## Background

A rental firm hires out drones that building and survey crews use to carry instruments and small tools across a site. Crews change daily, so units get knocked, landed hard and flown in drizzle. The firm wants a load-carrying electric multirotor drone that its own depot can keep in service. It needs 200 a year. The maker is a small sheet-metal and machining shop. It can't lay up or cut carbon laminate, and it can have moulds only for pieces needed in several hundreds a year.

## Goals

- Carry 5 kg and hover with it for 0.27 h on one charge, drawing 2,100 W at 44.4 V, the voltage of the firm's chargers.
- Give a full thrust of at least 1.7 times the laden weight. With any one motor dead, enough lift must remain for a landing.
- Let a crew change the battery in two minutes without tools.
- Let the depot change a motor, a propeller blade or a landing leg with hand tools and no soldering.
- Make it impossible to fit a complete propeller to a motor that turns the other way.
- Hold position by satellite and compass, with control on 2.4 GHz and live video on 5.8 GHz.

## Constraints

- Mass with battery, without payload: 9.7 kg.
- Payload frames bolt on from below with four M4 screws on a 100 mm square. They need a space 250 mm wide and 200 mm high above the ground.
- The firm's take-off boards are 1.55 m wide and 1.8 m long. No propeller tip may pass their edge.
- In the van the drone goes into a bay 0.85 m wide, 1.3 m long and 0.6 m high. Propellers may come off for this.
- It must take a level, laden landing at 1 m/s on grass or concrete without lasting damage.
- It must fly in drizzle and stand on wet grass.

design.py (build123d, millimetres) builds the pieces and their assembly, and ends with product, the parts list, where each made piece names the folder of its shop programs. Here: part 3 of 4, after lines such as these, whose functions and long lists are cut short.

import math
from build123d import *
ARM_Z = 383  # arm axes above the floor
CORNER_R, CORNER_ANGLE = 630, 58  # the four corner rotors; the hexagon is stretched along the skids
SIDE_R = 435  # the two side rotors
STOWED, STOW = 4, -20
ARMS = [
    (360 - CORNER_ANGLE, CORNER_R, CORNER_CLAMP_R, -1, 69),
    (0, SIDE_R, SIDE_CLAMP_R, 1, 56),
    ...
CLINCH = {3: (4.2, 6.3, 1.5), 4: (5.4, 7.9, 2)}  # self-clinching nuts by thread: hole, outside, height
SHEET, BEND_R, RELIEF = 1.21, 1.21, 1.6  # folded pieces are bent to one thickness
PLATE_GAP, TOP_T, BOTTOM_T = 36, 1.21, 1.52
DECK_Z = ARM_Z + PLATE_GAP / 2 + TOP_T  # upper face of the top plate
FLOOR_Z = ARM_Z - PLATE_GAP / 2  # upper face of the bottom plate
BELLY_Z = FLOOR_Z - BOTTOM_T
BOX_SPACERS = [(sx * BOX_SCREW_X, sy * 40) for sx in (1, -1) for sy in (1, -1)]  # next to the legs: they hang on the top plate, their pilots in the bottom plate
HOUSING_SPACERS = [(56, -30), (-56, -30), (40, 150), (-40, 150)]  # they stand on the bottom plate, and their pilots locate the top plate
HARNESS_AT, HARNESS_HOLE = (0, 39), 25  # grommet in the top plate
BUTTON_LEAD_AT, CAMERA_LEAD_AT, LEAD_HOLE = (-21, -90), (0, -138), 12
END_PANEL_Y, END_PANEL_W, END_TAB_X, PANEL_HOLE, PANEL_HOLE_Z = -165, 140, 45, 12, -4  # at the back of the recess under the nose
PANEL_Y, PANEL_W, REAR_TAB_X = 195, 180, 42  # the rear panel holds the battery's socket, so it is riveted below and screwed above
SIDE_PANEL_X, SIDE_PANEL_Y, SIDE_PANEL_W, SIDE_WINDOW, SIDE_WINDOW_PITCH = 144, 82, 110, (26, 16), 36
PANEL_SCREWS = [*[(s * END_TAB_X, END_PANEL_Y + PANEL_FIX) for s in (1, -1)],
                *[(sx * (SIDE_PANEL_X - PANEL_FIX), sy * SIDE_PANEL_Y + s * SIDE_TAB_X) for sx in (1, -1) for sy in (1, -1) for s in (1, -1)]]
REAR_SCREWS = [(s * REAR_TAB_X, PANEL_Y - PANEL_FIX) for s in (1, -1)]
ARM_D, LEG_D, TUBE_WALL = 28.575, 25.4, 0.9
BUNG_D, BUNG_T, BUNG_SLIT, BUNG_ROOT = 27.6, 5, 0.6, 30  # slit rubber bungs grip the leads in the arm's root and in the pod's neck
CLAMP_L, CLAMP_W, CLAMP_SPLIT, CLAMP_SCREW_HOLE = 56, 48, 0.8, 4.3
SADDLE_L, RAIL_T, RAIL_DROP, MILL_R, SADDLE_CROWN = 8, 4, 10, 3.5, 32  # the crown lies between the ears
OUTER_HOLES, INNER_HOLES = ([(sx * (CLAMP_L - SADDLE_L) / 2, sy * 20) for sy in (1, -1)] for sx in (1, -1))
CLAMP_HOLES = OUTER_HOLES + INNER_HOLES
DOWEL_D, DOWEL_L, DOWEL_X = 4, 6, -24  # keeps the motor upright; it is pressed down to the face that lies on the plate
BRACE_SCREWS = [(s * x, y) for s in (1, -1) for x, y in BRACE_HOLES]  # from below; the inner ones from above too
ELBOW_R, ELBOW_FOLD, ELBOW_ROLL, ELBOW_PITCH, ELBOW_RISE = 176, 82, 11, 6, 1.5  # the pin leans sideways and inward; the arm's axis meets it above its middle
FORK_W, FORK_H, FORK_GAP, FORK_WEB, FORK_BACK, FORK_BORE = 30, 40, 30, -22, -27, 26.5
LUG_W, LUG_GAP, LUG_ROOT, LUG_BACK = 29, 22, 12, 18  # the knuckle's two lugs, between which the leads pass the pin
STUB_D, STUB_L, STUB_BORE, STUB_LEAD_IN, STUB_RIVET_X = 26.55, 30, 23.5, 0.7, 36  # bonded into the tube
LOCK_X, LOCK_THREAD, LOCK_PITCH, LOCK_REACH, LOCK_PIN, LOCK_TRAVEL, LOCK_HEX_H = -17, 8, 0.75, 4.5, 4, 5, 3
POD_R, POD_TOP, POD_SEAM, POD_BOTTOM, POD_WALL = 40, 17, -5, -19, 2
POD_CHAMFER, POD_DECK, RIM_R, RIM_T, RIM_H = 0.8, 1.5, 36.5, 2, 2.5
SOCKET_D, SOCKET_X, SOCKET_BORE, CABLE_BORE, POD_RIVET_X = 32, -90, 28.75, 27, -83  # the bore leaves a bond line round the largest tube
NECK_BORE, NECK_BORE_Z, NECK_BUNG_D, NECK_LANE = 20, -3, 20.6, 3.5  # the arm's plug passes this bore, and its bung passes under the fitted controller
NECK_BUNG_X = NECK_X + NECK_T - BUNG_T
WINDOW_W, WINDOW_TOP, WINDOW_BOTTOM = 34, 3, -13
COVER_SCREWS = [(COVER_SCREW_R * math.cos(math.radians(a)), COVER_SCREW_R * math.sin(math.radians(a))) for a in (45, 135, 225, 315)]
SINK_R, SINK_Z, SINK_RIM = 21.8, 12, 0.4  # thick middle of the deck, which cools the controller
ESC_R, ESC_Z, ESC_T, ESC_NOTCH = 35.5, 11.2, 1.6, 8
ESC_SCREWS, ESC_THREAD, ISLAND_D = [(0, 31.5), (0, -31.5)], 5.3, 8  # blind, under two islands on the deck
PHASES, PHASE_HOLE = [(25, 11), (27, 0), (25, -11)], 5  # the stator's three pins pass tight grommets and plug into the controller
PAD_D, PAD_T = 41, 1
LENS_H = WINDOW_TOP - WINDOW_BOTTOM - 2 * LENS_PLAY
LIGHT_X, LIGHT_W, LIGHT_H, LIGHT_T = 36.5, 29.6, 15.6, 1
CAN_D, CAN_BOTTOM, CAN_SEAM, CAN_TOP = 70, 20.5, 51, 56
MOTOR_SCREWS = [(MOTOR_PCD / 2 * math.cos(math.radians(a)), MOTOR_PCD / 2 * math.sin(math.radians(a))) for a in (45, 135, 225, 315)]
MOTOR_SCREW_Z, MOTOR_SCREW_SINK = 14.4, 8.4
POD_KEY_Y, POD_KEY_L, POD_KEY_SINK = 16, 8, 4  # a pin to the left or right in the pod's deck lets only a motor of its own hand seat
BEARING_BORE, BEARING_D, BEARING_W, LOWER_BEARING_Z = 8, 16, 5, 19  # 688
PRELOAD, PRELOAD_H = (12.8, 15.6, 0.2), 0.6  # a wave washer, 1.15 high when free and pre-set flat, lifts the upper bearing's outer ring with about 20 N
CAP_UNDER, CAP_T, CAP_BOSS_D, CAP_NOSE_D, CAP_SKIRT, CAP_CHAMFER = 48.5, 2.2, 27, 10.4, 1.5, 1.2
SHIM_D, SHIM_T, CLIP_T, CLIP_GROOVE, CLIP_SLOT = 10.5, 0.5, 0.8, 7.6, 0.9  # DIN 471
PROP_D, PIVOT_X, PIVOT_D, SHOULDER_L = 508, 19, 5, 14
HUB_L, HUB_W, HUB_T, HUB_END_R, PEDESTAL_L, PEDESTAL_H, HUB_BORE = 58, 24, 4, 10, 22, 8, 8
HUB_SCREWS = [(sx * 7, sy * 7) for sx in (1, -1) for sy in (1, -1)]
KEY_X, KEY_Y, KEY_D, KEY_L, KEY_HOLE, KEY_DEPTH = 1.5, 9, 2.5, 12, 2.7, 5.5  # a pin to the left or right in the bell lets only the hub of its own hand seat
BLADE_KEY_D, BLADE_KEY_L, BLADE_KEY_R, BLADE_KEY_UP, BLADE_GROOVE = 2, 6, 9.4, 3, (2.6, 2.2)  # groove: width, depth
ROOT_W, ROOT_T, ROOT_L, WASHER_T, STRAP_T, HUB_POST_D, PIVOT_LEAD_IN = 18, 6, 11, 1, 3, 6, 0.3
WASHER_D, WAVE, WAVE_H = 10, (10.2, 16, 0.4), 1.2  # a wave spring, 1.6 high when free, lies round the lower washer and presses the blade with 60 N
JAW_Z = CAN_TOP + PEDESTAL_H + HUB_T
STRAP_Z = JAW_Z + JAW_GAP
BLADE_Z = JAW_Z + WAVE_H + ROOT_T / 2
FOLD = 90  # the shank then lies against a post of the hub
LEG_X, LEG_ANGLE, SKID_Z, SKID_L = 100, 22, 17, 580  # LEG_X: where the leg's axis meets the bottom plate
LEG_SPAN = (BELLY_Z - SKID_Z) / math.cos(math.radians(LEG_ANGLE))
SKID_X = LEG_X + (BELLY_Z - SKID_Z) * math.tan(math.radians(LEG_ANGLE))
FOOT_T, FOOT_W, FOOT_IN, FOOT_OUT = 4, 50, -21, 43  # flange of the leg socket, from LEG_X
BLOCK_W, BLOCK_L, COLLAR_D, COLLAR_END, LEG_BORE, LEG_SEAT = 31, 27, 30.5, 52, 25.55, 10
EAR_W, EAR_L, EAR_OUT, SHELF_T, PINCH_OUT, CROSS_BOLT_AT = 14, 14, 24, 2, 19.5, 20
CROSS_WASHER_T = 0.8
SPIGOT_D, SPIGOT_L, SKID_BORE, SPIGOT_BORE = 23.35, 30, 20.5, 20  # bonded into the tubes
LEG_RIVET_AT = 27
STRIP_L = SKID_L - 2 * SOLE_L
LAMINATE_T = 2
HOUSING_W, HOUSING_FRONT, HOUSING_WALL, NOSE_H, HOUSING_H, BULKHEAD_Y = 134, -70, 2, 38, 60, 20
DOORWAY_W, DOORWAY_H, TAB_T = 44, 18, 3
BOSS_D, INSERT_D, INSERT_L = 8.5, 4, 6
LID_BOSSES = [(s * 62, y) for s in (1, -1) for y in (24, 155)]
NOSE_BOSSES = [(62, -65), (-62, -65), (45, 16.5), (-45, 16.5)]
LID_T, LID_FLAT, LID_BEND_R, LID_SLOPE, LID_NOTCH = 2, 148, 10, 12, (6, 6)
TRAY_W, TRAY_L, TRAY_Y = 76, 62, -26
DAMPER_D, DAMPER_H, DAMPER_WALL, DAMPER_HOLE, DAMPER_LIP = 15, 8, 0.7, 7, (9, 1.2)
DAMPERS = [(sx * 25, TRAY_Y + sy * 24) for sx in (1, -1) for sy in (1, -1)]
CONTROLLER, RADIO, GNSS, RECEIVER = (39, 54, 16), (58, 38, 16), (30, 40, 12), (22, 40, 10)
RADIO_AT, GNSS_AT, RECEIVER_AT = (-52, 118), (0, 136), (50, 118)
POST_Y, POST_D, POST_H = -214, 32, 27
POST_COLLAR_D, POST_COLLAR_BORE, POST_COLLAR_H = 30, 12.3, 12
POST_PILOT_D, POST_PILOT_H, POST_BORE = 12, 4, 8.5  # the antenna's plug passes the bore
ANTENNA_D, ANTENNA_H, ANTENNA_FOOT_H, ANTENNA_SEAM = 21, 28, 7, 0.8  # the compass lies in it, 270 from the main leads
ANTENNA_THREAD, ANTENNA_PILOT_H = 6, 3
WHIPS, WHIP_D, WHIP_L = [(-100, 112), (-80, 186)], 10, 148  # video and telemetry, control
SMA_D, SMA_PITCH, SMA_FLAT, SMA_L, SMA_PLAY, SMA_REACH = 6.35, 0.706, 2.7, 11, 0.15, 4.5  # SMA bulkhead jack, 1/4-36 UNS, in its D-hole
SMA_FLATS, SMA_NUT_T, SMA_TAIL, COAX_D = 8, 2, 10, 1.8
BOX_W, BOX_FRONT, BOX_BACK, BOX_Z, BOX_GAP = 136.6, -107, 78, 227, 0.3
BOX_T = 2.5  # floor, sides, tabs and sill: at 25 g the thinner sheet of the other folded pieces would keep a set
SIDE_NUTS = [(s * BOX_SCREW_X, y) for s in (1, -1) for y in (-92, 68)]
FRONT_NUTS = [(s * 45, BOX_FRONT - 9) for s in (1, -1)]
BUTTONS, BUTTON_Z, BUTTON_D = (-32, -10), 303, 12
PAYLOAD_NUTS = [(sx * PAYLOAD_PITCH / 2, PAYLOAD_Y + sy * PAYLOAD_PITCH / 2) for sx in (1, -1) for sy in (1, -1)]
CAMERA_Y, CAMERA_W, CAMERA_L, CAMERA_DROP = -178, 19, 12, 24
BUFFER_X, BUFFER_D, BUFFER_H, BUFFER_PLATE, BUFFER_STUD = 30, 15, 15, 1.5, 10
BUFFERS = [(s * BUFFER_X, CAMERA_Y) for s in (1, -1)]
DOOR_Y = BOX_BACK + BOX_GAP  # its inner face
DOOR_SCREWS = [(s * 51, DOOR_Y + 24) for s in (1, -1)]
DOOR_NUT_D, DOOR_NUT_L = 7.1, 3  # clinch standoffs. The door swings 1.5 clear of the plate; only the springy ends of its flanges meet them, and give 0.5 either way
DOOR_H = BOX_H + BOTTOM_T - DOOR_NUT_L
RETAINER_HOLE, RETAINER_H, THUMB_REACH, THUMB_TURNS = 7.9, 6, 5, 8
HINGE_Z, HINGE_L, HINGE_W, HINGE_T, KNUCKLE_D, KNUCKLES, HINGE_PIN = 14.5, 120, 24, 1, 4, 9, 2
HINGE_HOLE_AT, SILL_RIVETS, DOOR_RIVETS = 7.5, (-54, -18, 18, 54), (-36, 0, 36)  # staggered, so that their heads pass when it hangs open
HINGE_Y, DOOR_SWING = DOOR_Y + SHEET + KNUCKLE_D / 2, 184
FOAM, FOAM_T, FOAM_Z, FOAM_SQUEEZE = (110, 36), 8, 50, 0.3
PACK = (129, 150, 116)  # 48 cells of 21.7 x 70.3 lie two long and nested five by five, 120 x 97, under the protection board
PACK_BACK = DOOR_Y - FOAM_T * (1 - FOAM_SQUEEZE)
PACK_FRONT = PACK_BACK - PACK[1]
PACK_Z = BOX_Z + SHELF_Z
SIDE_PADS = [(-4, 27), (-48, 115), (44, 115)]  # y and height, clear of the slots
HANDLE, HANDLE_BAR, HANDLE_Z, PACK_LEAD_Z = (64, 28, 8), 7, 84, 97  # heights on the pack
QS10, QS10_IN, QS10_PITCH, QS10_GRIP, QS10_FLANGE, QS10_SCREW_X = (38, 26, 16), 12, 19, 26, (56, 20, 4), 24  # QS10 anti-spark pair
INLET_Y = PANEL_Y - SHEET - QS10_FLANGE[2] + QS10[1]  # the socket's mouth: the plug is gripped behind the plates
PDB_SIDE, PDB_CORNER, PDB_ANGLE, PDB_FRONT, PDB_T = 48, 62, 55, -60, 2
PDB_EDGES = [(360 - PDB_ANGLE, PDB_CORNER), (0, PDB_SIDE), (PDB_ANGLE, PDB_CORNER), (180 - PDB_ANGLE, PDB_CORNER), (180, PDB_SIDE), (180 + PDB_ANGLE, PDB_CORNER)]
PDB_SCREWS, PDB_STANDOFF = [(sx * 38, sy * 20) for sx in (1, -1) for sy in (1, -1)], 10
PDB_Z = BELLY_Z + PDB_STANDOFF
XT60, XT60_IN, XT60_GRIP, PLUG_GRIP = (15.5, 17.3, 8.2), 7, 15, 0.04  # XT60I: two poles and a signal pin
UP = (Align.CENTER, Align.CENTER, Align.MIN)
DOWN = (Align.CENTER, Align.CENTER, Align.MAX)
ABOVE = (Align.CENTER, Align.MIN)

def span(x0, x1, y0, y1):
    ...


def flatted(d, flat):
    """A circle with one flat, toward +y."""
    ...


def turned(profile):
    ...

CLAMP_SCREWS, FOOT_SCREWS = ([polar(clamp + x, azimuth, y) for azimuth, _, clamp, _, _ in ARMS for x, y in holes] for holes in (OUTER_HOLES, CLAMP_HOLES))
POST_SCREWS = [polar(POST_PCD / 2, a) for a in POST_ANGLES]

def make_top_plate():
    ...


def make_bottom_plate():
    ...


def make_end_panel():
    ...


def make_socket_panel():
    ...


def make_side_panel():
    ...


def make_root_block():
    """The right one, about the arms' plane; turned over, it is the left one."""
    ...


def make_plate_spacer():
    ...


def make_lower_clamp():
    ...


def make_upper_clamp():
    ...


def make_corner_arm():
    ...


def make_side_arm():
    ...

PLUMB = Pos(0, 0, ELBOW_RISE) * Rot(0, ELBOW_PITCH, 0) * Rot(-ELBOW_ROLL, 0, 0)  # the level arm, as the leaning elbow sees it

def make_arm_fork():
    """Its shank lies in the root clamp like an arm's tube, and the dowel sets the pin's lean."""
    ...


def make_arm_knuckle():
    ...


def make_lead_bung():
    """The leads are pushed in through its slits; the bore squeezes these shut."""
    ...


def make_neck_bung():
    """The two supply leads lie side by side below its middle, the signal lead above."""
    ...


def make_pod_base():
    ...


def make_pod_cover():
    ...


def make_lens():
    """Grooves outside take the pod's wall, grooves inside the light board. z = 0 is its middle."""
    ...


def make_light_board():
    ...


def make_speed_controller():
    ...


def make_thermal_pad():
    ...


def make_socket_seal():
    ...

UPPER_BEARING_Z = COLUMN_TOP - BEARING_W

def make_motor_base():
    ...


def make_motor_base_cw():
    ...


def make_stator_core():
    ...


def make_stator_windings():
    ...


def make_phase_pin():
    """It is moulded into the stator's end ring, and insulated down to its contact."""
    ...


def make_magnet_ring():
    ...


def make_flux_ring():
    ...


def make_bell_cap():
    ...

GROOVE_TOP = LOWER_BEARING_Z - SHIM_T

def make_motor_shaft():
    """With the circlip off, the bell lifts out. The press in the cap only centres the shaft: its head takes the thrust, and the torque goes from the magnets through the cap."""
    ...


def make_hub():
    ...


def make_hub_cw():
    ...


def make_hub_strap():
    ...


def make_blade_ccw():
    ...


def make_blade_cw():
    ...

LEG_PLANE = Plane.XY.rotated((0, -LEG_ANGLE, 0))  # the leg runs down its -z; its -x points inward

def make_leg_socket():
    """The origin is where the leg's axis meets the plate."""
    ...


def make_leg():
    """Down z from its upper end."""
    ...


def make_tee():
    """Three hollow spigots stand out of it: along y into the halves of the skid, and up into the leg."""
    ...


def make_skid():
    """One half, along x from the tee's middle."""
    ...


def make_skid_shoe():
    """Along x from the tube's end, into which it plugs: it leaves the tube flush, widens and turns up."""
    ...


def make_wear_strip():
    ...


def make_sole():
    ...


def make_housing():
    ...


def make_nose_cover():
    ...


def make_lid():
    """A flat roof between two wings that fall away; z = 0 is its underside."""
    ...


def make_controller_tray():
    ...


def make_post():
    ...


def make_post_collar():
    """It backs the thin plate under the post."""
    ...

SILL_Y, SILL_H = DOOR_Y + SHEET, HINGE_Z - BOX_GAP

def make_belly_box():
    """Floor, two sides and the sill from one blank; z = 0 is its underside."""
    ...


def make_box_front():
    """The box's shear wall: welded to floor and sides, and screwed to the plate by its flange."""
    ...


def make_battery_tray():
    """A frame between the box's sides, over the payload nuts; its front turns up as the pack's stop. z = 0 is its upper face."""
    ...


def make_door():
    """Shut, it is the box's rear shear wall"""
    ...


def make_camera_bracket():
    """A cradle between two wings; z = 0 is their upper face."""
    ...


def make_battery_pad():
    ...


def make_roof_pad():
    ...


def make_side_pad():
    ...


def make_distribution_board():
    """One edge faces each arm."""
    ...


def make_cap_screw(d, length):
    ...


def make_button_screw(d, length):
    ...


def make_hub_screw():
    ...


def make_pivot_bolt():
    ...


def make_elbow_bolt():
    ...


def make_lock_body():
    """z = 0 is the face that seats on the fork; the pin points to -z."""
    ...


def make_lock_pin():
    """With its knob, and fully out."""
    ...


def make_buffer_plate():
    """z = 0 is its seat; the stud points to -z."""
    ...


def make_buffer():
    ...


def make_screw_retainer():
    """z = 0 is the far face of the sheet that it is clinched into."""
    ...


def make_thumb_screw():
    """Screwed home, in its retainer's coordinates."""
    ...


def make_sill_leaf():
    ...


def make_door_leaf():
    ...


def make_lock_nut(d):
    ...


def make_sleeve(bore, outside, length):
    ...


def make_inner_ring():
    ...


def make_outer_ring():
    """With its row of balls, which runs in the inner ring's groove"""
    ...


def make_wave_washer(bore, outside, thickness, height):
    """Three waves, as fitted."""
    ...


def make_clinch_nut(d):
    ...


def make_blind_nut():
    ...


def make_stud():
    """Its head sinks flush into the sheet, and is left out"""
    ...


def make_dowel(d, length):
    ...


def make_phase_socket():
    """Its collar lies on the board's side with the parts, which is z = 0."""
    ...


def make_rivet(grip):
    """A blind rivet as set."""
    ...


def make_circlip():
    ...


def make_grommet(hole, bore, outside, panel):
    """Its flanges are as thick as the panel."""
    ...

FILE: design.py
def make_snap_bushing():
    """Its flange lies on the plate, and four fingers catch underneath."""
    with BuildPart() as bushing:
        add(turned([(9.4, -2.5), (LEAD_HOLE - 0.6, -2.5), (LEAD_HOLE + 0.8, 0), (LEAD_HOLE - 0.1, 0), (LEAD_HOLE - 0.1, BOTTOM_T), (15, BOTTOM_T), (15, BOTTOM_T + 1.5), (10.4, BOTTOM_T + 1.5), (9.4, BOTTOM_T + 1)]))
        with Locations((0, 0, BOTTOM_T)), PolarLocations(0, 2, 0, 180):
            Box(2 * LEAD_HOLE, 1.5, BOTTOM_T + 2.5, align=DOWN, mode=Mode.SUBTRACT)
    return bushing.part


def make_damper():
    """A hollow ball; its necks button into the plate and the tray."""
    low, high = -TOP_T - DAMPER_LIP[1], DAMPER_H + LAMINATE_T
    with BuildPart() as damper:
        with BuildSketch(Plane.XZ):
            with Locations((0, low), (0, high)):
                Rectangle(*DAMPER_LIP, align=ABOVE)
            Polygon(*span(0, DAMPER_HOLE / 2, low, high), align=None)
            with Locations((0, DAMPER_H / 2)):
                SlotOverall(DAMPER_D, DAMPER_H)
                SlotOverall(DAMPER_D - 2 * DAMPER_WALL, DAMPER_H - 2 * DAMPER_WALL, mode=Mode.SUBTRACT)
            Polygon(*span(-DAMPER_D, DAMPER_HOLE / 2 - DAMPER_WALL, low, 2 * high), align=None, mode=Mode.SUBTRACT)
        revolve(axis=Axis.Z)
    return damper.part


def make_case(size, sockets):
    """An electronic unit, with a row of keyed sockets in its +y face."""
    with BuildPart() as case:
        with BuildSketch():
            RectangleRounded(*size[:2], 3)
        extrude(amount=size[2])
        chamfer(case.edges().group_by(Axis.Z)[-1], 1)
        with Locations((0, size[1] / 2, size[2] / 2)), GridLocations(7, 0, sockets, 1):
            Box(5.6, 4, 4.4, mode=Mode.SUBTRACT)
    return case.part


def make_antenna():
    """Its lead leaves through the pilot under its foot."""
    pilot, waist, foot = POST_BORE - 0.2, POST_D - 1.5 * ANTENNA_SEAM, ANTENNA_FOOT_H
    with BuildPart() as antenna:
        add(turned([(0, -ANTENNA_PILOT_H), (pilot, -ANTENNA_PILOT_H), (pilot, 0), (waist, 0), (waist, ANTENNA_SEAM), (POST_D, ANTENNA_SEAM), (POST_D, foot - 2), (POST_D - 4, foot),
                    (ANTENNA_D, foot), (ANTENNA_D, foot + ANTENNA_H), (0, foot + ANTENNA_H)]))
        fillet(antenna.edges().group_by(Axis.Z)[-1], 2)
        with Locations(*POST_SCREWS):
            Cylinder(1.5, ANTENNA_THREAD, align=UP, mode=Mode.SUBTRACT)
    return antenna.part


def make_whip_jack():
    """z = 0 is the face that lies on the plate; the coaxial lead is crimped into its tail."""
    with BuildPart() as jack:
        extrude(flatted(SMA_D, SMA_FLAT), amount=-SMA_L)
        with BuildSketch():
            RegularPolygon(SMA_FLATS / 2, 6, major_radius=False)
        extrude(amount=SMA_NUT_T)
        Cylinder(COAX_D, SMA_TAIL, align=UP)
    return jack.part


def make_jack_nut():
    with BuildPart() as nut:
        with BuildSketch():
            RegularPolygon(SMA_FLATS / 2, 6, major_radius=False)
            Circle(SMA_D / 2, mode=Mode.SUBTRACT)
        extrude(amount=-SMA_NUT_T)
    return nut.part


def make_whip():
    """z = 0 is the face that seats on the jack's end."""
    with BuildPart() as whip:
        add(turned([(0, 0), (SMA_D, 0), (SMA_D, SMA_REACH), (WHIP_D - 1, SMA_REACH), (WHIP_D, SMA_REACH - 0.5), (WHIP_D, -20), (WHIP_D - 2, SMA_REACH - WHIP_L), (0, SMA_REACH - WHIP_L)]))
        fillet(whip.edges().group_by(Axis.Z)[0], 3)
    return whip.part


def make_camera():
    with BuildPart() as camera:
        Box(CAMERA_W, CAMERA_L, CAMERA_W)
        fillet(camera.edges().filter_by(Axis.Y), 2)
        with Locations(Plane.XZ.offset(CAMERA_L / 2)):
            add(turned([(0, 0), (12, 0), (12, 4), (14, 4), (14, 9), (11, 9), (7, 7.5), (0, 7.5)]))  # M12 lens
        with GridLocations(CAMERA_W, 0, 2, 1):
            Cylinder(1, 8, rotation=(0, 90, 0), mode=Mode.SUBTRACT)
    return camera.part


def make_button_body():
    with BuildPart() as body:
        add(turned([(0, -18), (10, -18), (10, -12), (BUTTON_D, -12), (BUTTON_D, 0), (14, 0), (14, 0.7), (12.4, 1.5), (9.2, 1.5), (9.2, -2.5), (0, -2.5)]))
        with Locations((2.5, 0, -18), (-2.5, 0, -18)):
            Box(0.5, 2.2, 5, align=DOWN)
    return body.part


def make_button_cap():
    return turned([(0, -1), (9, -1), (9, 1.5), (8.4, 1.8), (0, 1.8)])


def make_button_nut():
    with BuildPart() as nut:
        with BuildSketch(Plane.XY.offset(-2)):
            RegularPolygon(7, 6, major_radius=False)
            Circle(BUTTON_D / 2 + 0.04, mode=Mode.SUBTRACT)
        extrude(amount=-3)
    return nut.part


def make_battery():
    """A hard case, with a handle on its rear face, which is y = 0."""
    width, reach, thick = HANDLE
    with BuildPart() as pack:
        Box(*PACK, align=(Align.CENTER, Align.MAX, Align.MIN))
        fillet(pack.edges(), 4)
        with BuildSketch(Plane.XY.offset(HANDLE_Z)):
            RectangleRounded(width, 2 * reach, 10)
            RectangleRounded(width - 2 * HANDLE_BAR, 2 * (reach - HANDLE_BAR), 3, mode=Mode.SUBTRACT)
        extrude(amount=thick / 2, both=True)
    return pack.part


def keyed(width, high):
    """The section of a power plug: two corners of one end are cut off."""
    w, h = width / 2, high / 2
    return [(-w, -h), (w - h / 2, -h), (w, -h / 2), (w, h / 2), (w - h / 2, h), (-w, h)]


def make_plug(size, depth, grip=0):
    """Along y; its nose lies below y = 0. A socket's hollow is smaller by grip."""
    width, length, high = size
    with BuildPart() as plug:
        with BuildSketch(Plane.XZ):
            Polygon(*keyed(width - 2 - grip, high - 2 - grip), align=None)
        extrude(amount=depth)
        with BuildSketch(Plane.XZ):
            Polygon(*keyed(width, high), align=None)
        extrude(amount=depth - length)
    return plug.part


ARM_PLUG, BATTERY_PLUG = (XT60[0], XT60_IN + XT60_GRIP, XT60[2]), (QS10[0], QS10_IN + QS10_GRIP, QS10[2])


def make_socket(size, plug, depth):
    with BuildPart() as socket:
        Box(*size, align=(Align.CENTER, Align.MAX, Align.CENTER))
        add(make_plug(plug, depth, PLUG_GRIP), mode=Mode.SUBTRACT)
    return socket.part


def make_battery_socket():
    """Its flange lies behind the panel, and has two nuts moulded in."""
    width, high, thick = QS10_FLANGE
    with BuildPart() as socket:
        add(make_socket(QS10, BATTERY_PLUG, QS10_IN))
        with BuildSketch(Plane.XZ.offset(QS10[1])):
            RectangleRounded(width, high, 4)
            with GridLocations(2 * QS10_SCREW_X, 0, 2, 1):
                Circle(1.5, mode=Mode.SUBTRACT)
        extrude(amount=-thick)
    return socket.part


# ================================================================ places
FLIP, FACING_BACK = Rot(180, 0, 0), Rot(-90, 0, 0)
SPACERS = [*[Pos(x, y, FLOOR_Z) for x, y in BOX_SPACERS], *[Pos(x, y, FLOOR_Z + PLATE_GAP) * FLIP for x, y in HOUSING_SPACERS]]
CLAMPS = [Rot(0, 0, azimuth) * Pos(clamp, 0, ARM_Z) for azimuth, _, clamp, _, _ in ARMS]
ELBOWS = {k: Rot(0, 0, azimuth) * Pos(ELBOW_R, 0, ARM_Z) * PLUMB.inverse() for k, (azimuth, radius, *_) in enumerate(ARMS) if radius == SIDE_R}
SWUNG = {k: elbow * Rot(0, 0, -ELBOW_FOLD * (k == STOWED)) for k, elbow in ELBOWS.items()}  # the elbow's outer half
LOCKS = {k: elbow * Pos(LOCK_X, 0, -FORK_H / 2) * FLIP for k, elbow in ELBOWS.items()}
PODS = [SWUNG[k] * PLUMB * Pos(radius - ELBOW_R, 0) if k in SWUNG else Rot(0, 0, azimuth) * Pos(radius, 0, ARM_Z) for k, (azimuth, radius, *_) in enumerate(ARMS)]
ROTORS = [pod * Rot(0, 0, arm[4]) for pod, arm in zip(PODS, ARMS)]
PIVOTS = [[rotor * Rot(0, 0, a) * Pos(PIVOT_X, 0, 0) for a in (0, 180)] for rotor in ROTORS]
BLADE_FOLDS = [(FOLD, -FOLD) if k == STOWED else (0, 0) for k in range(len(ARMS))]
OUTLETS = [Rot(0, 0, azimuth - 90) * Pos(0, edge, PDB_Z + PDB_T + XT60[2] / 2) for azimuth, edge in PDB_EDGES]
CORNERS = [k for k, arm in enumerate(ARMS) if arm[1] == CORNER_R]
SIDES = [k for k, arm in enumerate(ARMS) if arm[1] == SIDE_R]
CCW = [k for k, arm in enumerate(ARMS) if arm[3] > 0]
CW = [k for k, arm in enumerate(ARMS) if arm[3] < 0]
HIPS = [Rot(0, 0, a) * Pos(LEG_X, 0, BELLY_Z) for a in (0, 180)]
LEGS = [hip * LEG_PLANE.location for hip in HIPS]
FEET = [leg * Pos(0, 0, -LEG_SPAN) for leg in LEGS]
SKID_ENDS = [Pos(sx * SKID_X, 0, SKID_Z) * Rot(0, 0, a) for sx in (1, -1) for a in (90, 270)]
BUTTON_PLACES = [Pos(x, BOX_FRONT, BUTTON_Z) * Rot(90, 0, 0) for x in BUTTONS]
SIDE_PANELS = [Pos(sx * SIDE_PANEL_X, sy * SIDE_PANEL_Y, ARM_Z) * Rot(0, 0, 90 * sx) for sx in (1, -1) for sy in (1, -1)]
INLET, HINGE = Pos(0, INLET_Y, ARM_Z), Pos(0, HINGE_Y, BOX_Z + HINGE_Z)
BUNG_X = BUNG_ROOT - CLAMP_L / 2  # from the middle of the clamp
LENS_Z = WINDOW_BOTTOM + LENS_H / 2
TRAY_Z = DECK_Z + DAMPER_H
LID_Z = DECK_Z + HOUSING_H
BRACKET_Z = BELLY_Z - BUFFER_H
POD_GRIP, LEG_GRIP, STUB_GRIP = (SOCKET_D - ARM_D) / 2 + TUBE_WALL, (LEG_D - SPIGOT_BORE) / 2, (ARM_D - STUB_BORE) / 2

if __name__ == "__main__":
    side_panel, spacer, lower_clamp, upper_clamp, dowel = make_side_panel(), make_plate_spacer(), make_lower_clamp(), make_upper_clamp(), make_dowel(DOWEL_D, DOWEL_L)
    corner_arm, side_arm, pod_base, pod_cover, lens = make_corner_arm(), make_side_arm(), make_pod_base(), make_pod_cover(), make_lens()
    light_board, speed_controller, thermal_pad, socket_seal = make_light_board(), make_speed_controller(), make_thermal_pad(), make_socket_seal()
    motor_base, motor_base_cw, stator_core, windings, magnet_ring = make_motor_base(), make_motor_base_cw(), make_stator_core(), make_stator_windings(), make_magnet_ring()
    phase_pin, phase_socket, key_pin, preload_washer = make_phase_pin(), make_phase_socket(), make_dowel(KEY_D, KEY_L), make_wave_washer(*PRELOAD, PRELOAD_H)
    pod_key, blade_key = make_dowel(KEY_D, POD_KEY_L), make_dowel(BLADE_KEY_D, BLADE_KEY_L)
    flux_ring, bell_cap, shaft, circlip = make_flux_ring(), make_bell_cap(), make_motor_shaft(), make_circlip()
    inner_ring, outer_ring, shim = make_inner_ring(), make_outer_ring(), make_sleeve(BEARING_BORE, SHIM_D, SHIM_T)
    hub_ccw, hub_cw, hub_strap, blade_ccw, blade_cw = make_hub(), make_hub_cw(), make_hub_strap(), make_blade_ccw(), make_blade_cw()
    blade_washer, wave_washer, hub_screw, pivot_bolt = make_sleeve(5.3, WASHER_D, WASHER_T), make_wave_washer(*WAVE, WAVE_H), make_hub_screw(), make_pivot_bolt()
    cross_washer, lead_bung, neck_bung, phase_grommet = make_sleeve(4.3, 9, CROSS_WASHER_T), make_lead_bung(), make_neck_bung(), make_grommet(PHASE_HOLE, 3, 8, POD_DECK)
    leg_socket, leg, tee, skid, shoe, wear_strip, sole = make_leg_socket(), make_leg(), make_tee(), make_skid(), make_skid_shoe(), make_wear_strip(), make_sole()
    arm_fork, arm_knuckle, elbow_bolt, lock_body, lock_pin = make_arm_fork(), make_arm_knuckle(), make_elbow_bolt(), make_lock_body(), make_lock_pin()
    root_block, buffer, buffer_plate = make_root_block(), make_buffer(), make_buffer_plate()
    pod_rivet, leg_rivet, stub_rivet, panel_rivet, hinge_rivet, sill_rivet = (make_rivet(grip) for grip in (POD_GRIP, LEG_GRIP, STUB_GRIP, BOTTOM_T + SHEET, HINGE_T + SHEET, HINGE_T + BOX_T))
    m3x6, m3x8, m3x12 = (make_button_screw(3, length) for length in (6, 8, 12))
    m4x8, m4x30 = make_button_screw(4, 8), make_button_screw(4, 30)
    cap_m2x4, cap_m3x20, cap_m3x45, cap_m4x12, cap_m4x14, cap_m4x16, cap_m4x40 = (make_cap_screw(*size) for size in ((2, 4), (3, 20), (3, 45), (4, 12), (4, 14), (4, 16), (4, 40)))
    nut_m4, nut_m5, clinch_m3, blind_nut = make_lock_nut(4), make_lock_nut(5), make_clinch_nut(3), make_blind_nut()
    stud, door_nut = make_stud(), make_sleeve(4, DOOR_NUT_D, DOOR_NUT_L)
    insert, retainer, thumb_screw = make_sleeve(3, INSERT_D, -INSERT_L), make_screw_retainer(), make_thumb_screw()
    standoff, damper, lead_grommet = make_sleeve(3, CLINCH[3][0], PDB_STANDOFF), make_damper(), make_snap_bushing()
    arm_socket, arm_plug = make_socket(XT60, ARM_PLUG, XT60_IN), make_plug(ARM_PLUG, XT60_IN)
    whip, whip_jack, jack_nut, side_pad = make_whip(), make_whip_jack(), make_jack_nut(), make_side_pad()
    button_body, button_cap, button_nut = make_button_body(), make_button_cap(), make_button_nut()
    bearing_seats = [pod * Pos(0, 0, z) for pod in PODS for z in (LOWER_BEARING_Z, UPPER_BEARING_Z)]
    pivots = [pivot for pair in PIVOTS for pivot in pair]

    assembly = Compound(children=[
        Pos(0, 0, BELLY_Z) * make_bottom_plate(),  # Bottom plate-1
        Pos(0, 0, DECK_Z) * make_top_plate(),  # Top plate-1
        Pos(0, END_PANEL_Y, ARM_Z) * make_end_panel(),  # End panel-1
        Pos(0, PANEL_Y, ARM_Z) * Rot(0, 0, 180) * make_socket_panel(),  # Socket panel-1
        *[place * side_panel for place in SIDE_PANELS],  # Side panel
        *[Pos(x, y, BELLY_Z) * FLIP * panel_rivet for x, y in REAR_SCREWS],  # Panel rivet
        *[Pos(x, y, DECK_Z - TOP_T - SHEET) * FLIP * clinch_m3 for x, y in REAR_SCREWS],  # Rear nut
        *[Pos(x, y, DECK_Z) * m3x6 for x, y in REAR_SCREWS],  # Rear screw
        *[Pos(x, y, FLOOR_Z + SHEET) * clinch_m3 for x, y in PANEL_SCREWS],  # Panel nut
        *[Pos(x, y, BELLY_Z) * FLIP * m3x6 for x, y in PANEL_SCREWS],  # Panel screw
        Pos(0, END_PANEL_Y, ARM_Z + PANEL_HOLE_Z) * FACING_BACK * make_grommet(PANEL_HOLE, 9, 16, SHEET),  # Panel grommet-1
        *[place * spacer for place in SPACERS],  # Plate spacer
        *[Pos(x, y, BELLY_Z) * stud for x, y in HOUSING_SPACERS],  # Spacer stud
        *[Pos(x, y, DECK_Z) * FLIP * stud for x, y in BOX_SPACERS],  # Deck stud
        *[Pos(0, 0, ARM_Z) * Rot(0, angle, 0) * root_block for angle in (0, 180)],  # Root block
        *[Pos(x, y, BELLY_Z) * FLIP * m3x8 for x, y in BRACE_SCREWS],  # Block foot screw
        *[Pos(x, y, DECK_Z) * m3x8 for x, y in BRACE_SCREWS[::2]],  # Block screw
        *[place * lower_clamp for place in CLAMPS],  # Lower clamp
        *[place * FLIP * upper_clamp for place in CLAMPS],  # Upper clamp
        *[place * Pos(DOWEL_X, 0, -PLATE_GAP / 2) * dowel for place in CLAMPS],  # Dowel
        *[CLAMPS[k] * Pos(x, y, BELLY_Z - ARM_Z) * FLIP * m4x8 for k in CORNERS for x, y in CLAMP_HOLES],  # Clamp foot screw
        *[place * Pos(x, y, PLATE_GAP / 2 - RAIL_DROP) * cap_m4x16 for place in CLAMPS for x, y in INNER_HOLES],  # Saddle screw
        *[Pos(x, y, DECK_Z) * m4x30 for x, y in CLAMP_SCREWS],  # Clamp screw
        *[CLAMPS[k] * Pos(-CLAMP_L / 2, 0, 0) * corner_arm for k in CORNERS],  # Corner arm
        *[ELBOWS[k] * arm_fork for k in SIDES],  # Arm fork
        *[SWUNG[k] * arm_knuckle for k in SIDES],  # Arm knuckle
        *[ELBOWS[k] * Pos(0, 0, FORK_H / 2) * elbow_bolt for k in SIDES],  # Elbow bolt
        *[ELBOWS[k] * Pos(0, 0, -FORK_H / 2) * FLIP * nut_m5 for k in SIDES],  # Elbow nut
        *[LOCKS[k] * lock_body for k in SIDES],  # Lock body
        *[LOCKS[k] * lock_pin for k in SIDES],  # Lock pin
        *[SWUNG[k] * PLUMB * Pos(LUG_BACK, 0, 0) * side_arm for k in SIDES],  # Side arm
        *[SWUNG[k] * PLUMB * Pos(STUB_RIVET_X, 0, -ARM_D / 2) * FLIP * stub_rivet for k in SIDES],  # Knuckle rivet
        *[place * Plane.YZ.offset(BUNG_X).location * lead_bung for place in CLAMPS],  # Lead bung
        *[pod * Plane.YZ.offset(NECK_BUNG_X).location * Pos(0, NECK_BORE_Z) * neck_bung for pod in PODS],  # Neck bung
        *[pod * pod_base for pod in PODS],  # Pod base
        *[pod * Pos(x, y, POD_TOP - POD_DECK) * phase_grommet for pod in PODS for x, y in PHASES],  # Phase grommet
        *[pod * Pos(SOCKET_X, 0, 0) * Rot(0, -90, 0) * socket_seal for pod in PODS],  # Socket seal
        *[pod * Pos(POD_RIVET_X, s * SOCKET_D / 2, 0) * Rot(-90 * s, 0, 0) * pod_rivet for pod in PODS for s in (1, -1)],  # Pod rivet
        *[pod * pod_cover for pod in PODS],  # Pod cover
        *[pod * Pos(x, y, POD_BOTTOM) * FLIP * cap_m3x20 for pod in PODS for x, y in COVER_SCREWS],  # Cover screw
        *[pod * Pos(0, 0, LENS_Z) * lens for pod in PODS],  # Lens
        *[pod * Plane.YZ.offset(LIGHT_X).location * Pos(0, WINDOW_BOTTOM + LIGHT_H / 2) * light_board for pod in PODS],  # Light board
        *[pod * Pos(0, 0, SINK_Z - PAD_T) * thermal_pad for pod in PODS],  # Thermal pad
        *[pod * Pos(0, 0, ESC_Z) * FLIP * speed_controller for pod in PODS],  # Speed controller
        *[pod * Pos(x, y, ESC_Z - ESC_T) * phase_socket for pod in PODS for x, y in PHASES],  # Phase socket
        *[pod * Pos(x, y, ESC_Z - ESC_T) * FLIP * m3x6 for pod in PODS for x, y in ESC_SCREWS],  # Controller screw
        *[PODS[k] * motor_base for k in CCW],  # Motor base
        *[PODS[k] * motor_base_cw for k in CW],  # Motor base CW
        *[pod * Pos(0, arm[3] * POD_KEY_Y, POD_TOP - POD_KEY_SINK) * pod_key for pod, arm in zip(PODS, ARMS)],  # Pod key
        *[pod * Pos(x, y, MOTOR_SCREW_Z) * FLIP * m4x8 for pod in PODS for x, y in MOTOR_SCREWS],  # Motor screw
        *[pod * stator_core for pod in PODS],  # Stator core
        *[pod * windings for pod in PODS],  # Stator windings
        *[pod * Pos(x, y) * phase_pin for pod in PODS for x, y in PHASES],  # Phase pin
        *[seat * outer_ring for seat in bearing_seats],  # Bearing outer ring
        *[seat * inner_ring for seat in bearing_seats],  # Bearing inner ring
        *[pod * Pos(0, 0, UPPER_BEARING_Z - PRELOAD_H) * preload_washer for pod in PODS],  # Preload washer
        *[rotor * shaft for rotor in ROTORS],  # Motor shaft
        *[rotor * Pos(0, 0, GROOVE_TOP) * shim for rotor in ROTORS],  # Shim
        *[rotor * Pos(0, 0, GROOVE_TOP - CLIP_T) * circlip for rotor in ROTORS],  # Circlip
        *[rotor * bell_cap for rotor in ROTORS],  # Bell cap
        *[rotor * Pos(KEY_X, arm[3] * KEY_Y, CAP_UNDER) * key_pin for rotor, arm in zip(ROTORS, ARMS)],  # Key pin
        *[rotor * flux_ring for rotor in ROTORS],  # Flux ring
        *[rotor * magnet_ring for rotor in ROTORS],  # Magnet ring
        *[ROTORS[k] * Pos(0, 0, CAN_TOP) * hub_ccw for k in CCW],  # Hub
        *[ROTORS[k] * Pos(0, 0, CAN_TOP) * hub_cw for k in CW],  # Hub CW
        *[rotor * Pos(0, 0, STRAP_Z) * hub_strap for rotor in ROTORS],  # Hub strap
        *[rotor * Pos(x, y, STRAP_Z + STRAP_T) * hub_screw for rotor in ROTORS for x, y in HUB_SCREWS],  # Hub screw
        *[pivot * Pos(0, 0, BLADE_Z) * Rot(0, 0, angle) * blade_ccw for k in CCW for pivot, angle in zip(PIVOTS[k], BLADE_FOLDS[k])],  # Blade CCW
        *[pivot * Pos(0, 0, BLADE_Z) * Rot(0, 0, angle) * blade_cw for k in CW for pivot, angle in zip(PIVOTS[k], BLADE_FOLDS[k])],  # Blade CW
        *[pivot * Pos(0, 0, z) * blade_washer for pivot in pivots for z in (JAW_Z, STRAP_Z - WASHER_T)],  # Blade washer
        *[pivot * Pos(0, 0, JAW_Z) * wave_washer for pivot in pivots],  # Wave washer
        *[pivot * Pos(0, arm[3] * BLADE_KEY_R, JAW_Z + BLADE_KEY_UP - BLADE_KEY_L) * blade_key for pair, arm in zip(PIVOTS, ARMS) for pivot in pair],  # Blade key
        *[pivot * Pos(0, 0, STRAP_Z + STRAP_T) * pivot_bolt for pivot in pivots],  # Pivot bolt
        *[pivot * Pos(0, 0, JAW_Z - HUB_T) * FLIP * nut_m4 for pivot in pivots],  # Pivot nut
        *[hip * leg_socket for hip in HIPS],  # Leg socket
        *[CLAMPS[k] * Pos(x, y, BELLY_Z - FOOT_T - ARM_Z) * FLIP * cap_m4x12 for k in SIDES for x, y in CLAMP_HOLES],  # Socket screw
        *[place * Pos(-PINCH_OUT, -EAR_W / 2, EAR_L / 2 - COLLAR_END) * Rot(90, 0, 0) * cap_m4x14 for place in LEGS],  # Pinch screw
        *[place * Pos(0, -BLOCK_W / 2 - CROSS_WASHER_T, -CROSS_BOLT_AT) * Rot(90, 0, 0) * cap_m4x40 for place in LEGS],  # Cross bolt
        *[place * Pos(0, s * BLOCK_W / 2, -CROSS_BOLT_AT) * Rot(-90 * s, 0, 0) * cross_washer for place in LEGS for s in (1, -1)],  # Cross washer
        *[place * Pos(0, BLOCK_W / 2 + CROSS_WASHER_T, -CROSS_BOLT_AT) * FACING_BACK * nut_m4 for place in LEGS],  # Cross nut
        *[place * Pos(0, 0, -LEG_SEAT) * leg for place in LEGS],  # Leg
        *[foot * tee for foot in FEET],  # Tee
        *[end * skid for end in SKID_ENDS],  # Skid
        *[foot * Pos(-LEG_D / 2, 0, LEG_RIVET_AT) * Rot(0, -90, 0) * leg_rivet for foot in FEET],  # Leg rivet
        *[end * Pos(SKID_L / 2, 0, 0) * shoe for end in SKID_ENDS],  # Skid shoe
        *[end * Pos(-STRIP_L / 2, 0, 0) * wear_strip for end in SKID_ENDS[::2]],  # Wear strip
        *[end * Pos(STRIP_L / 2, 0, 0) * sole for end in SKID_ENDS],  # Sole
        *[Pos(x, y, BELLY_Z) * standoff for x, y in PDB_SCREWS],  # Board standoff
        Pos(0, 0, PDB_Z) * make_distribution_board(),  # Distribution board-1
        *[Pos(x, y, PDB_Z + PDB_T) * m3x6 for x, y in PDB_SCREWS],  # Board screw
        *[outlet * arm_socket for outlet in OUTLETS],  # Arm socket
        *[outlet * arm_plug for outlet in OUTLETS],  # Arm plug
        *[Pos(x, y, BELLY_Z) * lead_grommet for x, y in (BUTTON_LEAD_AT, CAMERA_LEAD_AT)],  # Lead grommet
        Pos(*HARNESS_AT, DECK_Z - TOP_T) * make_grommet(HARNESS_HOLE, 19, 31, TOP_T),  # Harness grommet-1
        Pos(0, 0, DECK_Z) * make_housing(),  # Housing-1
        *[Pos(x, y, DECK_Z + TAB_T) * m3x12 for x, y in HOUSING_SPACERS],  # Housing screw

        *[Pos(x, y, z) * insert for bosses, z in ((NOSE_BOSSES, DECK_Z + NOSE_H), (LID_BOSSES, LID_Z)) for x, y in bosses],  # Insert
        Pos(0, 0, DECK_Z + NOSE_H) * make_nose_cover(),  # Nose cover-1
        *[Pos(x, y, DECK_Z + NOSE_H + LAMINATE_T) * m3x8 for x, y in NOSE_BOSSES],  # Nose screw
        Pos(0, 0, LID_Z) * make_lid(),  # Lid-1
        *[Pos(x, y, LID_Z + LID_T) * m3x8 for x, y in LID_BOSSES],  # Lid screw
        *[Pos(x, y, DECK_Z) * damper for x, y in DAMPERS],  # Damper
        Pos(0, TRAY_Y, TRAY_Z) * make_controller_tray(),  # Controller tray-1
        Pos(0, TRAY_Y, TRAY_Z + LAMINATE_T) * make_case(CONTROLLER, 5),  # Flight controller-1
        Pos(*RADIO_AT, DECK_Z) * Rot(0, 0, 180) * make_case(RADIO, 3),  # Radio-1
        Pos(*GNSS_AT, DECK_Z) * Rot(0, 0, 180) * make_case(GNSS, 2),  # Satellite receiver-1
        Pos(*RECEIVER_AT, DECK_Z) * Rot(0, 0, 180) * make_case(RECEIVER, 2),  # Control receiver-1
        *[Pos(x, y, FLOOR_Z) * whip_jack for x, y in WHIPS],  # Whip jack
        *[Pos(x, y, BELLY_Z) * jack_nut for x, y in WHIPS],  # Jack nut
        *[Pos(x, y, FLOOR_Z - SMA_L) * whip for x, y in WHIPS],  # Whip
        Pos(0, POST_Y, DECK_Z) * make_post(),  # Post-1
        Pos(0, POST_Y, DECK_Z - TOP_T) * make_post_collar(),  # Post collar-1
        *[Pos(x, POST_Y + y, DECK_Z - TOP_T - POST_COLLAR_H) * FLIP * cap_m3x45 for x, y in POST_SCREWS],  # Post screw
        Pos(0, POST_Y, DECK_Z + POST_H) * make_antenna(),  # Antenna-1
        Pos(0, 0, BOX_Z) * make_belly_box(),  # Belly box-1
        Pos(0, 0, BOX_Z) * make_box_front(),  # Box front-1
        Pos(0, 0, PACK_Z) * make_battery_tray(),  # Battery tray-1
        *[Pos(x, y, BELLY_Z - sheet) * FLIP * m3x8 for places, sheet in ((SIDE_NUTS, BOX_T), (FRONT_NUTS, SHEET), (BOX_SPACERS, BOX_T)) for x, y in places],  # Box screw
        *[Pos(x, y, FLOOR_Z) * clinch_m3 for x, y in SIDE_NUTS + FRONT_NUTS],  # Box nut
        *[Pos(x, y, BOX_Z + BOX_T) * blind_nut for x, y in PAYLOAD_NUTS],  # Payload nut
        Pos(0, 0, BOX_Z) * make_door(),  # Door-1
        HINGE * make_sill_leaf(),  # Sill leaf-1
        HINGE * make_door_leaf(),  # Door leaf-1
        *[Pos(x, SILL_Y + HINGE_T, BOX_Z + HINGE_Z - HINGE_HOLE_AT) * FACING_BACK * sill_rivet for x in SILL_RIVETS],  # Sill rivet
        *[Pos(x, SILL_Y + HINGE_T, BOX_Z + HINGE_Z + HINGE_HOLE_AT) * FACING_BACK * hinge_rivet for x in DOOR_RIVETS],  # Hinge rivet
        *[Pos(x, y, BOX_Z + DOOR_H) * FLIP * retainer for x, y in DOOR_SCREWS],  # Screw retainer
        *[Pos(x, y, BOX_Z + DOOR_H) * FLIP * thumb_screw for x, y in DOOR_SCREWS],  # Thumb screw
        *[Pos(x, y, FLOOR_Z) * FLIP * door_nut for x, y in DOOR_SCREWS],  # Door nut
        *[place * button_body for place in BUTTON_PLACES],  # Button body
        *[place * button_cap for place in BUTTON_PLACES],  # Button cap
        *[place * Pos(0, 0, 2 - SHEET) * button_nut for place in BUTTON_PLACES],  # Button nut
        Pos(0, DOOR_Y, BOX_Z + FOAM_Z) * Rot(90, 0, 0) * make_battery_pad(),  # Battery pad-1
        Pos(0, (PACK_FRONT + PACK_BACK) / 2, BELLY_Z) * FLIP * make_roof_pad(),  # Roof pad-1
        *[Pos(s * (BOX_W / 2 - BOX_T), y, BOX_Z + height) * Rot(0, 0, -90 * s) * Rot(90, 0, 0) * side_pad for s in (1, -1) for y, height in SIDE_PADS],  # Side pad
        Pos(0, PACK_BACK, PACK_Z) * make_battery(),  # Battery-1
        INLET * make_battery_socket(),  # Battery socket-1
        *[Pos(s * QS10_SCREW_X, PANEL_Y, ARM_Z) * FACING_BACK * m3x6 for s in (1, -1)],  # Inlet screw
        INLET * make_plug(BATTERY_PLUG, QS10_IN),  # Battery plug-1
        Pos(0, CAMERA_Y, BRACKET_Z) * make_camera_bracket(),  # Camera bracket-1
        *[Pos(x, y, BELLY_Z - BUFFER_H / 2) * buffer for x, y in BUFFERS],  # Buffer
        *[Pos(x, y) * end * buffer_plate for x, y in BUFFERS for end in (Pos(0, 0, BELLY_Z) * FLIP, Pos(0, 0, BRACKET_Z))],  # Buffer plate
        *[Pos(x, y, FLOOR_Z) * nut_m4 for x, y in BUFFERS],  # Buffer nut
        *[Pos(x, y, BRACKET_Z - SHEET) * FLIP * nut_m4 for x, y in BUFFERS],  # Bracket nut
        Pos(0, CAMERA_Y, BELLY_Z - CAMERA_DROP) * make_camera(),  # Camera-1
        *[Pos(s * (CAMERA_W / 2 + SHEET), CAMERA_Y, BELLY_Z - CAMERA_DROP) * Rot(0, 90 * s, 0) * cap_m2x4 for s in (1, -1)],  # Camera screw
    ])

    # ============================================================ product
    X, Y, Z = Vector(1, 0, 0), Vector(0, 1, 0), Vector(0, 0, 1)
    BLACK, ANODISED, STEEL = "#161616 plastic", "#1a1a1a anodised", "blackened steel"
    ALU, HARD_ALU, SHEET_ALU, LAMINATE = "aluminium 6061-T6", "aluminium 7075-T6", "aluminium 5052-H32", "phenolic laminate"

    def point(place, x, y, z):
        return [round(v, 3) for v in (place * Pos(x, y, z)).position]

    def way(place, v):
        return [round(c, 5) for c in (place * Pos(v)).position - place.position]

    def of(name, k, count=1):
        """The copies of a piece that belong to arm, leg or pivot k."""
        return [f"{name}-{k * count + i + 1}" for i in range(count)]

    def one(name, k=0):
        return f"{name}-{k + 1}"

    def made(name, material, finish, **more):
        return {name: {"folder": name.lower().replace(" ", "_"), "material": material, "finish": finish, **more}}

    def unit(name, what, material, finish, grams, **more):
        return {name: {"bought": what, "material": material, "finish": finish, "grams": grams, **more}}

    def standard(what, *names, finish=STEEL):
        return {name: {"bought": what, "finish": finish} for name in names}

    def thread(male, d, start, end, pitch=None):
        return {"male": male, "d": d, "pitch": pitch or {2: 0.4, 3: 0.5, 4: 0.7, 5: 0.8}[d], "from": list(start), "to": list(end)}

    def put(names, direction, travel=30, **more):
        return {"put": names if isinstance(names, list) else [names], "from": list(direction), "travel": travel, **more}

    def led(names, *moves):
        return {"put": names if isinstance(names, list) else [names], "path": [list(move) for move in moves]}

    def first(names):
        return {"put": names if isinstance(names, list) else [names]}

    def group(name, steps):
        return {"group": name, "steps": steps}

    def tube_of(k):
        return one("Corner arm", CORNERS.index(k)) if k in CORNERS else one("Side arm", SIDES.index(k))

    def hub_of(k):
        return one("Hub", CCW.index(k)) if k in CCW else one("Hub CW", CW.index(k))

    def base_of(k):
        return one("Motor base", CCW.index(k)) if k in CCW else one("Motor base CW", CW.index(k))

    def blades_of(k):
        return of("Blade CCW", CCW.index(k), 2) if k in CCW else of("Blade CW", CW.index(k), 2)

    def cable(d, finish, *stations):
        """Each station: a body, a place, a point in it and the cable's heading there."""
        return {"d": d, "finish": finish + " rubber", "through": [[body, point(place, *at), way(place, Vector(heading).normalized())] for body, place, at, heading in stations]}

    STATOR = "frameless brushless outrunner motor 6212, 24 slots, 28 poles, 170 KV, 50 V, 25 A peak, with a D-bore and three plug pins"
    BUTTON = "panel push button 12 mm, momentary, flush, 2 A"
    RIVET = "blind rivet 3 x 6, dome, aluminium, grip 1.5 to 3.5"
    PIANO_HINGE = "piano hinge 24 x 1 x 120, aluminium, stainless pin"
    SMA = "SMA bulkhead jack with its nut, on a coaxial lead RG178 with an MMCX plug"
    CAPTIVE = "captive panel screw M4, knurled aluminium knob 14, sprung, snapping into its self-clinching retainer"
    LOCK = "mini index plunger M8x0.75, pin 4, travel 5, spring 4 to 12 N, no rest position"
    BUFFER = "rubber buffer mount 15 x 15 M4, two studs 10 mm"
    # Screws in tapped metal take medium thread locker. The clamps' screws take 1.2 N m; those beside the compass are non-magnetic A4.
    pieces = {
        **made("Bottom plate", SHEET_ALU, ANODISED), **made("Top plate", SHEET_ALU, ANODISED), **made("Nose cover", LAMINATE, BLACK), **made("Controller tray", LAMINATE, BLACK),
        **made("End panel", SHEET_ALU, ANODISED), **made("Socket panel", SHEET_ALU, ANODISED), **made("Side panel", SHEET_ALU, ANODISED),
        **made("Plate spacer", ALU, ANODISED), **made("Lower clamp", ALU, ANODISED), **made("Upper clamp", ALU, ANODISED), **made("Root block", ALU, ANODISED),
        **made("Arm fork", ALU, ANODISED, threads=[thread(False, LOCK_THREAD, (LOCK_X, 0, -FORK_H / 2), (LOCK_X, 0, -FORK_GAP / 2), LOCK_PITCH)]), **made("Arm knuckle", ALU, ANODISED),
        **made("Corner arm", ALU, ANODISED), **made("Side arm", ALU, ANODISED), **made("Pod base", ALU, ANODISED),
        **made("Socket seal", "rubber EPDM", "black rubber"), **made("Pod cover", "PA6-GF30", BLACK), **made("Lens", "PC", "white plastic"),
        **made("Light board", "FR4", "white plastic"), **made("Speed controller", "FR4", "green plastic"), **made("Distribution board", "FR4", "green plastic"),
        **made("Lead bung", "rubber EPDM", "black rubber"), **made("Neck bung", "rubber EPDM", "black rubber"),
        **made("Thermal pad", "silicone", "grey rubber"), **made("Motor base", ALU, ANODISED), **made("Motor base CW", ALU, ANODISED), **made("Motor shaft", "stainless steel 303", "stainless steel"),
        **made("Bell cap", ALU, ANODISED), **made("Flux ring", "mild steel S235", "#222222 paint"),
        **made("Hub", HARD_ALU, ANODISED), **made("Hub CW", HARD_ALU, ANODISED), **made("Hub strap", HARD_ALU, ANODISED),
        **made("Blade CCW", "PA6-GF30", "#303030 plastic"), **made("Blade CW", "PA6-GF30", "#303030 plastic"),
        **made("Leg socket", HARD_ALU, ANODISED), **made("Leg", HARD_ALU, ANODISED), **made("Skid", HARD_ALU, ANODISED), **made("Tee", HARD_ALU, ANODISED),
        **made("Skid shoe", "rubber EPDM", "black rubber"), **made("Wear strip", "rubber EPDM", "black rubber"), **made("Sole", "rubber EPDM", "black rubber"),
        **made("Housing", "ASA", BLACK), **made("Lid", "ASA", BLACK),
        **made("Post", "PA6", BLACK), **made("Post collar", "PA6", BLACK),
        **made("Belly box", SHEET_ALU, ANODISED), **made("Box front", SHEET_ALU, ANODISED), **made("Battery tray", SHEET_ALU, ANODISED),
        **made("Door", SHEET_ALU, ANODISED), **made("Camera bracket", SHEET_ALU, ANODISED),
        **made("Battery pad", "foam", "dark grey foam"), **made("Roof pad", "foam", "dark grey foam"), **made("Side pad", "foam", "dark grey foam"),
        **standard("ISO7380 M3x6", "Controller screw", "Board screw", "Panel screw", "Rear screw", "Inlet screw"),
        **standard("ISO7380 M3x8", "Block screw", "Block foot screw", "Nose screw", "Lid screw", "Box screw"),
        **standard("ISO7380 M3x12", "Housing screw"), **standard("ISO4762 M3x45", "Post screw", finish="stainless steel"),
        **standard("ISO7380 M4x8", "Motor screw", "Clamp foot screw"), **standard("ISO7380 M4x30", "Clamp screw"),
        **standard("ISO4762 M2x4", "Camera screw"), **standard("ISO4762 M3x20", "Cover screw"),
        **standard("ISO4762 M4x12", "Socket screw"), **standard("ISO4762 M4x14", "Pinch screw"), **standard("ISO4762 M4x16", "Saddle screw"), **standard("ISO4762 M4x40", "Cross bolt"),
        **standard("ISO10642 M3x30", "Hub screw", finish="stainless steel"),
        **standard("ISO10511 M4", "Pivot nut", "Cross nut", "Buffer nut", "Bracket nut"), **standard("ISO7040 M5", "Elbow nut"), **standard("ISO7089 M4", "Cross washer"),
        **standard("ISO2338 4x6", "Dowel", finish="stainless steel"), **standard("ISO2338 2.5x12", "Key pin", finish="stainless steel"),
        **standard("ISO2338 2.5x8", "Pod key", finish="stainless steel"), **standard("ISO2338 2x6", "Blade key", finish="stainless steel"), **standard("INSERT M3x6", "Insert", finish="brass"),
        **standard("CLINCH M3", "Panel nut", "Rear nut", "Box nut", finish="stainless steel"), **standard("STUD M3x8", "Spacer stud", "Deck stud", finish="stainless steel"),
        **standard("STANDOFF M3x10", "Board standoff", finish="stainless steel"), **standard("STANDOFF M4x3", "Door nut", finish="stainless steel"),
        **standard("BEARING 688", "Bearing outer ring", "Bearing inner ring", finish="steel"),
        **unit("Stator core", STATOR, "electrical steel", "grey steel", 85), **unit("Stator windings", STATOR, "copper", "copper", 45),
        **unit("Magnet ring", STATOR, "neodymium", "nickel", 42), **unit("Phase pin", STATOR, "brass", "gold", 1.1),
        **unit("Phase socket", "sprung board socket for a 3 mm pin, gold plated, 35 A", "brass", "gold", 0.4),
        **unit("Shim", "shim ring 8 x 10.5 x 0.5, steel", "steel", "steel", 0.15),
        **unit("Circlip", "shaft circlip DIN 471 8 x 0.8, groove 7.6 x 0.9", "spring steel", "blackened spring steel", 0.24, flexible=True),
        **unit("Preload washer", "wave spring washer for bearing 625, 15.6 x 12.8 x 0.2, 20 N", "spring steel", "bright steel", 0.1, flexible=True),
        **unit("Blade washer", "ptfe washer M5, 5.3 x 10 x 1", "ptfe", "white plastic", 0.12),
        **unit("Wave washer", "nested wave spring 10.2 x 16, two turns of 0.2, 60 N", "stainless spring steel", "bright steel", 0.37, flexible=True),
        **unit("Pivot bolt", "low-head shoulder screw 5 x 14, M4, stainless A2-70", "stainless steel", "stainless steel", 3.7, threads=[thread(True, 4, (0, 0, -14), (0, 0, -21.5))]),
        **{name: entry for kind in ("Pod", "Knuckle", "Leg", "Panel", "Hinge", "Sill") for name, entry in unit(f"{kind} rivet", RIVET, "aluminium", ANODISED, 0.3, set=True).items()},
        **unit("Elbow bolt", "shoulder screw 6 x 40, M5, ISO 7379, 12.9", "alloy steel 12.9", STEEL, 12.6, threads=[thread(True, 5, (0, 0, -FORK_H), (0, 0, -FORK_H - 9.5))]),
        **unit("Lock body", LOCK, "stainless steel", "stainless steel", 4.5, threads=[thread(True, LOCK_THREAD, (0, 0, 0), (0, 0, -LOCK_REACH), LOCK_PITCH)]),
        **unit("Lock pin", LOCK, "stainless steel pin with a PA6 knob", BLACK, 3.5),
        **unit("Buffer", BUFFER, "rubber, 55 shore a", "black rubber", 2.4, flexible=True),
        **unit("Buffer plate", BUFFER, "zinc steel", STEEL, 2.9, threads=[thread(True, 4, (0, 0, 0), (0, 0, -BUFFER_STUD))]),
        **unit("Payload nut", "self-clinching blind nut M4, closed end, 11.2 high", "stainless steel", "stainless steel", 1.6, threads=[thread(False, 4, (0, 0, -0.9), (0, 0, 7))]),
        **unit("Sill leaf", PIANO_HINGE, "aluminium", ANODISED, 8), **unit("Door leaf", PIANO_HINGE, "aluminium", ANODISED, 4.6),
        **unit("Screw retainer", CAPTIVE, "aluminium", ANODISED, 1.5),
        **unit("Thumb screw", CAPTIVE, "stainless steel", STEEL, 4.9, threads=[thread(True, 4, (0, 0, 0), (0, 0, -THUMB_REACH))]),
        **unit("Lead grommet", "nylon snap-in grommet for a 12 mm hole, 1.5 mm panel", "PA6", BLACK, 0.4, flexible=True),
        **unit("Harness grommet", "rubber grommet for a 25 mm hole, 25 x 19, 1.2 mm panel", "rubber", "black rubber", 2, flexible=True),
        **unit("Panel grommet", "rubber grommet for a 12 mm hole, 12 x 9, 1.2 mm panel", "rubber", "black rubber", 0.45, flexible=True),
        **unit("Phase grommet", "rubber grommet for a 5 mm hole, 5 x 3, 1.5 mm panel", "rubber", "black rubber", 0.19, flexible=True),
        **unit("Damper", "hollow silicone damping ball 15 x 8, 30 Shore A, necks for 7 mm holes", "silicone", "blue rubber", 0.5),
        **unit("Flight controller", "flight controller module 5 V 2.5 W, two inertial sensors, barometer, 8 motor outputs", "aluminium", "dark grey paint", 42),
        **unit("Radio", "telemetry and video radio module 5.8 GHz, 12 V 6 W, with fan and MMCX socket", "aluminium", "grey anodised", 55),
        **unit("Satellite receiver", "GNSS receiver module, 5 V 0.6 W", "ABS", "grey plastic", 20),
        **unit("Control receiver", "2.4 GHz radio control receiver 5 V 0.5 W, with MMCX socket", "ABS", "grey plastic", 9),
        **unit("Antenna", "GNSS helix antenna 21 x 28 with compass, on a foot 32 with three brass inserts M3, with lead and plug", "ABS", BLACK, 18,
               threads=[thread(False, 3, (x, y, 0), (x, y, ANTENNA_THREAD)) for x, y in POST_SCREWS]),
        **unit("Whip", "dual-band sleeve dipole whip antenna, 2.4 and 5.8 GHz, 10 x 148, SMA plug", "TPE", BLACK, 11, threads=[thread(False, SMA_D, (0, 0, SMA_REACH), (0, 0, 0), SMA_PITCH)]),
        **unit("Whip jack", SMA, "brass", "gold", 3.5, threads=[thread(True, SMA_D, (0, 0, 0), (0, 0, -SMA_L), SMA_PITCH)]),
        **unit("Jack nut", SMA, "brass", "gold", 0.4, threads=[thread(False, SMA_D, (0, 0, 0), (0, 0, -SMA_NUT_T), SMA_PITCH)]),
        **unit("Camera", "pilot's micro video camera 19 mm, 12 V 1.5 W", "ABS", BLACK, 8, threads=[thread(False, 2, (s * CAMERA_W / 2, 0, 0), (s * (CAMERA_W / 2 - 4), 0, 0)) for s in (1, -1)]),
        **unit("Button body", BUTTON, "stainless steel 304", "stainless steel", 5, threads=[thread(True, BUTTON_D, (0, 0, 0), (0, 0, -12), 0.75)]),
        **unit("Button cap", BUTTON, "stainless steel 304", "stainless steel", 0.8),
        **unit("Button nut", BUTTON, "nickel brass", "nickel", 1.1, threads=[thread(False, BUTTON_D, (0, 0, -2), (0, 0, -5), 0.75)]),
        **unit("Battery", "lithium-ion battery pack 12S4P 21700, 44.4 V 16 Ah, 160 A, hard case with handle, with protection board and thermistor", "lithium-ion cells in a case", "#23303f plastic", 3500),
        **unit("Battery socket", "QS10 panel socket, 180 A continuous", "PA6", BLACK, 28,
               threads=[thread(False, 3, (s * QS10_SCREW_X, QS10_FLANGE[2] - QS10[1], 0), (s * QS10_SCREW_X, -QS10[1], 0)) for s in (1, -1)]),
        **unit("Battery plug", "QS10 anti-spark plug, 180 A continuous", "PA6", BLACK, 26),
        **unit("Arm socket", "XT60I-PW board socket with signal pin, 30 A continuous", "PA6", "yellow plastic", 4),
        **unit("Arm plug", "XT60I plug with signal pin, 30 A continuous", "PA6", "yellow plastic", 3.5),
    }

    bodies, joints, drives, joins, stops, order, cables = {"frame": []}, [], [], [], [], [], []
    WORLD = Location()
